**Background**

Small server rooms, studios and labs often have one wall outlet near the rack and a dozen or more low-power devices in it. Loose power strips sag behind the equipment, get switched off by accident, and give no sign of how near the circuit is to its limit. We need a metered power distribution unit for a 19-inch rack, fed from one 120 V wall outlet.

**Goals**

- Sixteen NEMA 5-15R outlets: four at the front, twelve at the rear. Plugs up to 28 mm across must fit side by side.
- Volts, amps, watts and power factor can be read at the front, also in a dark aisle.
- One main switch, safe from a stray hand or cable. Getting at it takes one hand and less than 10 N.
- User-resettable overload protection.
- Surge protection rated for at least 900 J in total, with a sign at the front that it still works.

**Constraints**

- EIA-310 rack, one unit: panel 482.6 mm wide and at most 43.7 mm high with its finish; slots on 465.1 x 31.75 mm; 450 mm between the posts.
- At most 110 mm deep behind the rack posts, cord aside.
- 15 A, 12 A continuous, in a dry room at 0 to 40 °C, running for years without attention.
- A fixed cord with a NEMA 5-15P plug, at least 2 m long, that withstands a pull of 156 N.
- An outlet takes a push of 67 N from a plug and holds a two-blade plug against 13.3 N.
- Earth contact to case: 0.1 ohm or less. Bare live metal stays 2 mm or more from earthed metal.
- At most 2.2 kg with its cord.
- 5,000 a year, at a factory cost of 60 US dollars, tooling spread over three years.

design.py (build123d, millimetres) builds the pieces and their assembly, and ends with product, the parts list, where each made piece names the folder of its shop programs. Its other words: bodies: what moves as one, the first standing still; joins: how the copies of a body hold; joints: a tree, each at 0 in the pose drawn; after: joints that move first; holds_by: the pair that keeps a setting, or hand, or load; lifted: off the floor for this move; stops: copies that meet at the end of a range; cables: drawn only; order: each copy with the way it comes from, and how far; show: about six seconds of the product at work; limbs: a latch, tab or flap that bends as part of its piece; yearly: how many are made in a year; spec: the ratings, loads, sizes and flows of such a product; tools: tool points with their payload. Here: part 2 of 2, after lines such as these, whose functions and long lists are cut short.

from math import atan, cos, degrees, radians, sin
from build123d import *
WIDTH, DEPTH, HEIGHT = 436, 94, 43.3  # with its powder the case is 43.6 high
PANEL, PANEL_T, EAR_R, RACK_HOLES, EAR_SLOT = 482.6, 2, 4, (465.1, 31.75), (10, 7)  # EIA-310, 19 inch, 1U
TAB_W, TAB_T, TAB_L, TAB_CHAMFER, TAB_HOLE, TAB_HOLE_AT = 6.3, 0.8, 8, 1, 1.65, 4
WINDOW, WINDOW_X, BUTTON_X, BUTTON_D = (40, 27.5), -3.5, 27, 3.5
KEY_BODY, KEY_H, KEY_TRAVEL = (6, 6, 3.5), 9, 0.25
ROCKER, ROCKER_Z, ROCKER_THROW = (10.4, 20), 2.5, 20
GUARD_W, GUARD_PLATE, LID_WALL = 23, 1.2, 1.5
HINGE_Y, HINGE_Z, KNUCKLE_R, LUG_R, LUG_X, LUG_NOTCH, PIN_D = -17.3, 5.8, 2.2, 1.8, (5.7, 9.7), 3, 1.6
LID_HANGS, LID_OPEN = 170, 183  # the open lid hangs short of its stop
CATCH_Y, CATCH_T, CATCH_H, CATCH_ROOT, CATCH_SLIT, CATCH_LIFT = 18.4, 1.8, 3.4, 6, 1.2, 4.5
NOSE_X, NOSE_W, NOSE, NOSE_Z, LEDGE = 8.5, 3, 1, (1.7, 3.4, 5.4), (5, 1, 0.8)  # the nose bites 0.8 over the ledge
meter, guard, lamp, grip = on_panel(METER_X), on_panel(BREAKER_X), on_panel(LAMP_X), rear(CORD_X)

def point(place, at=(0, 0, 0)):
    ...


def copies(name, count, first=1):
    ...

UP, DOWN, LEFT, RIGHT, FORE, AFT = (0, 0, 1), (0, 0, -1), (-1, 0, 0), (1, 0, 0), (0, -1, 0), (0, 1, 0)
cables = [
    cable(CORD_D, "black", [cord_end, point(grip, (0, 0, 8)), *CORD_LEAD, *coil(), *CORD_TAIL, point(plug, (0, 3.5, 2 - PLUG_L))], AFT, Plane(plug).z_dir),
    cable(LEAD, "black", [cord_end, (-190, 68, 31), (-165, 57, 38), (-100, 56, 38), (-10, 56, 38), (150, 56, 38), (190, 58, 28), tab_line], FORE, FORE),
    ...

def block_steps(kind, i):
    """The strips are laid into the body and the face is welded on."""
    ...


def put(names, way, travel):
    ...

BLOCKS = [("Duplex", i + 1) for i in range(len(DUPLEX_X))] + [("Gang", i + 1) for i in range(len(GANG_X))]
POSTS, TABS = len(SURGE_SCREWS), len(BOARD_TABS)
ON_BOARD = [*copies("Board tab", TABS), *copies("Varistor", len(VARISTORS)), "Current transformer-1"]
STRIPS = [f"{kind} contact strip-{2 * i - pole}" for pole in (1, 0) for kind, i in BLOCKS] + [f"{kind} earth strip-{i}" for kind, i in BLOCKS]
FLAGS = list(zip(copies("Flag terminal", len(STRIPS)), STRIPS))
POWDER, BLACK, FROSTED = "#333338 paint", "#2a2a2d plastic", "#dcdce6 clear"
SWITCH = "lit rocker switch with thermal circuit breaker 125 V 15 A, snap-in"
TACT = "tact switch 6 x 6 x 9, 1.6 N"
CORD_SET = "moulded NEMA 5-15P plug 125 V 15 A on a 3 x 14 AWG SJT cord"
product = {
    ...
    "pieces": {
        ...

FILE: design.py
        "Hinge pin": {"bought": "light coiled spring pin ISO 8751 1.5 x 6", "material": "stainless steel 304", "finish": "stainless steel", "grams": 0.06},
        "Breaker": {"bought": SWITCH, "material": "PA6 V0", "finish": "black plastic", "grams": 16},
        "Rocker": {"bought": SWITCH, "material": "PC V0", "finish": "#c0182e plastic", "grams": 1},

        "Display": {"bought": "LCD module 44 x 29 with LED backlight, SPI, 3.3 V 0.05 W", "material": "glass", "finish": "#7a8a3c plastic", "grams": 10},
        "Tact switch": {"bought": TACT, "material": "PA6", "finish": "black plastic", "grams": 0.3},
        "Button": {"bought": TACT, "material": "PA6", "finish": BLACK, "grams": 0.1},
        "Surge lamp": {"bought": "LED 5", "finish": "#cfe6d8 clear"},
        "Lamp clip": {"bought": "panel clip for a 5 mm LED", "material": "PA6", "finish": BLACK, "grams": 0.1},
        "Cord grip": {"bought": "strain relief bushing (grommet and cord clamp) for a 9 mm cord", "material": "PA6 V0", "finish": "black plastic", "grams": 2},
        "Plug": {"bought": CORD_SET, "material": "PVC", "finish": BLACK, "grams": 25},  # without the cord, which is the first cable
        "Plug blade": {"bought": CORD_SET, "material": "brass", "finish": "nickel", "grams": 1},
        "Plug earth pin": {"bought": CORD_SET, "material": "brass", "finish": "nickel", "grams": 3},
    },
    "bodies": {"case": ["Chassis-1"], "lid": ["Guard lid-1"], "rocker": ["Rocker-1"], "button": ["Button-1"]},
    "joins": [
        *[[f"{kind} face-{i}", f"{kind} body-{i}", "weld"] for kind, i in BLOCKS],  # ultrasonic
        ["Front panel-1", "Chassis-1", "weld"],  # spot welds before the powder: two at the root of each ear, and two in each wide web
        *[[name, "Chassis-1", "press"] for name in [*copies("Standoff", POSTS), "Earth stud-1"]], ["Cover stud-1", "Cover-1", "press"],  # self-clinching
        *[[name, "Front panel-1", "snap"] for name in ("Meter bezel-1", "Breaker-1", "Lamp clip-1")], ["Cord grip-1", "Chassis-1", "snap"],
        *[[name, "Guard frame-1", "press"] for name in copies("Hinge pin", 2)],
        *[[name, tab, "press"] for name, tab in [*zip(copies("Push-on terminal", 3 + TABS), ["Breaker-1"] * 3 + copies("Board tab", TABS)), *FLAGS]],  # sprung rolls and a detent grip the tab
        *[[name, "Surge board-1", "solder"] for name in ON_BOARD],
        ["Display-1", "Meter board-1", "solder"], ["Tact switch-1", "Meter board-1", "solder"],
        ["Surge lamp-1", "Lamp clip-1", "press"],  # its rim snaps into the clip
        ["Insulating sheet-1", "Chassis-1", "glue"],  # self-adhesive
    ],
    "limbs": [{"name": "catch", "of": "Guard frame-1", "box": [[-CATCH_ROOT, CATCH_Y - NOSE - 0.1, -0.1], [GUARD_W / 2 + 0.1, CATCH_Y + CATCH_T + 0.1, NOSE_Z[2] + 0.1]],
               "at": point(guard, (-CATCH_ROOT, CATCH_Y + CATCH_T / 2, CATCH_H / 2)), "axis": FORE, "range": [0, CATCH_LIFT]}],
    "joints": [
        {"name": "guard", "type": "hinge", "on": "case", "moves": "lid", "at": point(guard, (0, HINGE_Y, HINGE_Z)), "axis": RIGHT, "range": [0, LID_OPEN],
         "after": {"catch": CATCH_LIFT},
         "holds_by": ["Guard frame-1", "Guard lid-1"], "lifted": True},
        {"name": "switch", "type": "hinge", "on": "case", "moves": "rocker", "at": point(guard, (0, 0, ROCKER_Z)), "axis": LEFT, "range": [0, ROCKER_THROW],
         "holds_by": ["Breaker-1", "Rocker-1"]},
        {"name": "backlight", "type": "slide", "on": "case", "moves": "button", "at": point(meter, (BUTTON_X, 0, 0)), "axis": AFT, "range": [0, KEY_TRAVEL]},
    ],
    "stops": [{"joint": "guard", "at": at, "between": ["Guard lid-1", "Guard frame-1"]} for at in (0, LID_OPEN)],
    "cables": cables,
    "order": [
        {"put": ["Chassis-1"]}, put("Front panel-1", FORE, 10),
        put([*copies("Standoff", POSTS), "Earth stud-1"], DOWN, 15), put("Insulating sheet-1", UP, 50),
        *[block_steps(kind, i) for kind, i in BLOCKS],
        *[{"put": [f"@{kind} {i}"], "path": [[0, 19.5 if kind == "Duplex" else -17.5, 0], [0, 0, 50]]} for kind, i in BLOCKS],
        put(copies("Outlet screw", 2), FORE, 15), put(copies("Outlet screw", 6, 3), AFT, 15),
        {"group": "meter", "steps": [
            {"group": "meter board", "steps": [{"put": ["Meter board-1"]}, put("Display-1", FORE, 10), put(["Tact switch-1", "Button-1"], FORE, 10)]},
            {"put": ["Meter bezel-1"]}, put("@meter board", AFT, 20), put(copies("Meter screw", 4), AFT, 15)]},
        put("@meter", FORE, 20),
        put("Lamp clip-1", FORE, 10), {"put": ["Surge lamp-1"], "path": [[0, 20, 0], [0, 0, 40]]},
        {"group": "guard", "steps": [
            {"put": ["Guard frame-1"]}, put(["Breaker-1", "Rocker-1"], FORE, 40), {"put": ["Guard lid-1"], "path": [[0, 0, -0.65], [0, -20, 0]]},
            put("Hinge pin-1", LEFT, 10), put("Hinge pin-2", RIGHT, 10)]},
        put("@guard", FORE, 40), put(copies("Push-on terminal", 3), AFT, 12),
        {"group": "surge board", "steps": [{"put": ["Surge board-1"]}, put(ON_BOARD, UP, 10)]},
        put("@surge board", UP, 50), put(copies("Board screw", POSTS), UP, 40),
        put("Cord grip-1", AFT, 15), put(["Plug-1", *copies("Plug blade", 2), "Plug earth pin-1"], UP, 30),  # the grip goes in shut round the cord
        *[put(name, UP, 15) for name in ("Toothed washer-1", "Earth lug-1", "Earth nut-1", "Toothed washer-2", *copies("Earth lug", 3, 2), "Earth nut-2")],
        # every lead comes with its terminals crimped on, and is pushed on from the open top
        *[{"put": [name for name, strip in FLAGS if kind in strip], "path": [[0, way * (TAB_L + 1), 0], [0, 0, 40]]} for kind, way in (("Duplex", 1), ("Gang", -1))],
        put(copies("Push-on terminal", TABS, 4), UP, 40),
        {"group": "cover", "steps": [
            {"put": ["Cover-1"]}, put("Cover stud-1", UP, 10), *[put(name, DOWN, 10) for name in ("Toothed washer-3", "Earth lug-5", "Earth nut-3")]]},
        put("@cover", UP, 50),
        put(copies("Cover screw", 6), UP, 10), put(copies("Cover screw", 2, 7), LEFT, 10), put(copies("Cover screw", 2, 9), RIGHT, 10),
    ],
    "show": [
        {"move": {"catch": CATCH_LIFT}, "seconds": 0.2}, {"move": {"guard": LID_HANGS}, "seconds": 1.5},
        {"move": {"switch": ROCKER_THROW}, "seconds": 0.5}, {"light": True, "seconds": 1},
        {"move": {"guard": 0}, "seconds": 1.5}, {"move": {"catch": 0}, "seconds": 0.2},
        {"move": {"backlight": KEY_TRAVEL}, "seconds": 0.5}, {"move": {"backlight": 0}, "seconds": 0.8},
    ],
    "spec": {
        "size": [PANEL, None, HEIGHT], "grams": 1700, "volts": 120, "watts": 1440,  # cord and leads add about 350 grams; watts passed on at 12 A, of which about 4 stay as heat
        "mates": [["Front panel-1", "rack 19 1U"], ["Duplex face-1", "NEMA 5-15R"], ["Gang face-1", "NEMA 5-15R"], ["Plug-1", "NEMA 5-15P"]],
        "loads": [{"on": "Duplex face-1", "newtons": 67, "way": AFT}, {"on": "Gang face-2", "newtons": 67, "way": FORE},  # a plug pushed home
                  {"on": "Cord grip-1", "newtons": 156, "way": AFT}],
        "swap": {"pull": FORE, "grip": "Front panel-1", "tools": True},
        "amps": {name: 15 for name in [*STRIPS[:2 * len(BLOCKS)], *copies("Board tab", 4)]},
        "live": {name: 120 for name in [*STRIPS[len(BLOCKS):2 * len(BLOCKS)], *copies("Board tab", 2), "Surge board-1"]},
    },
}
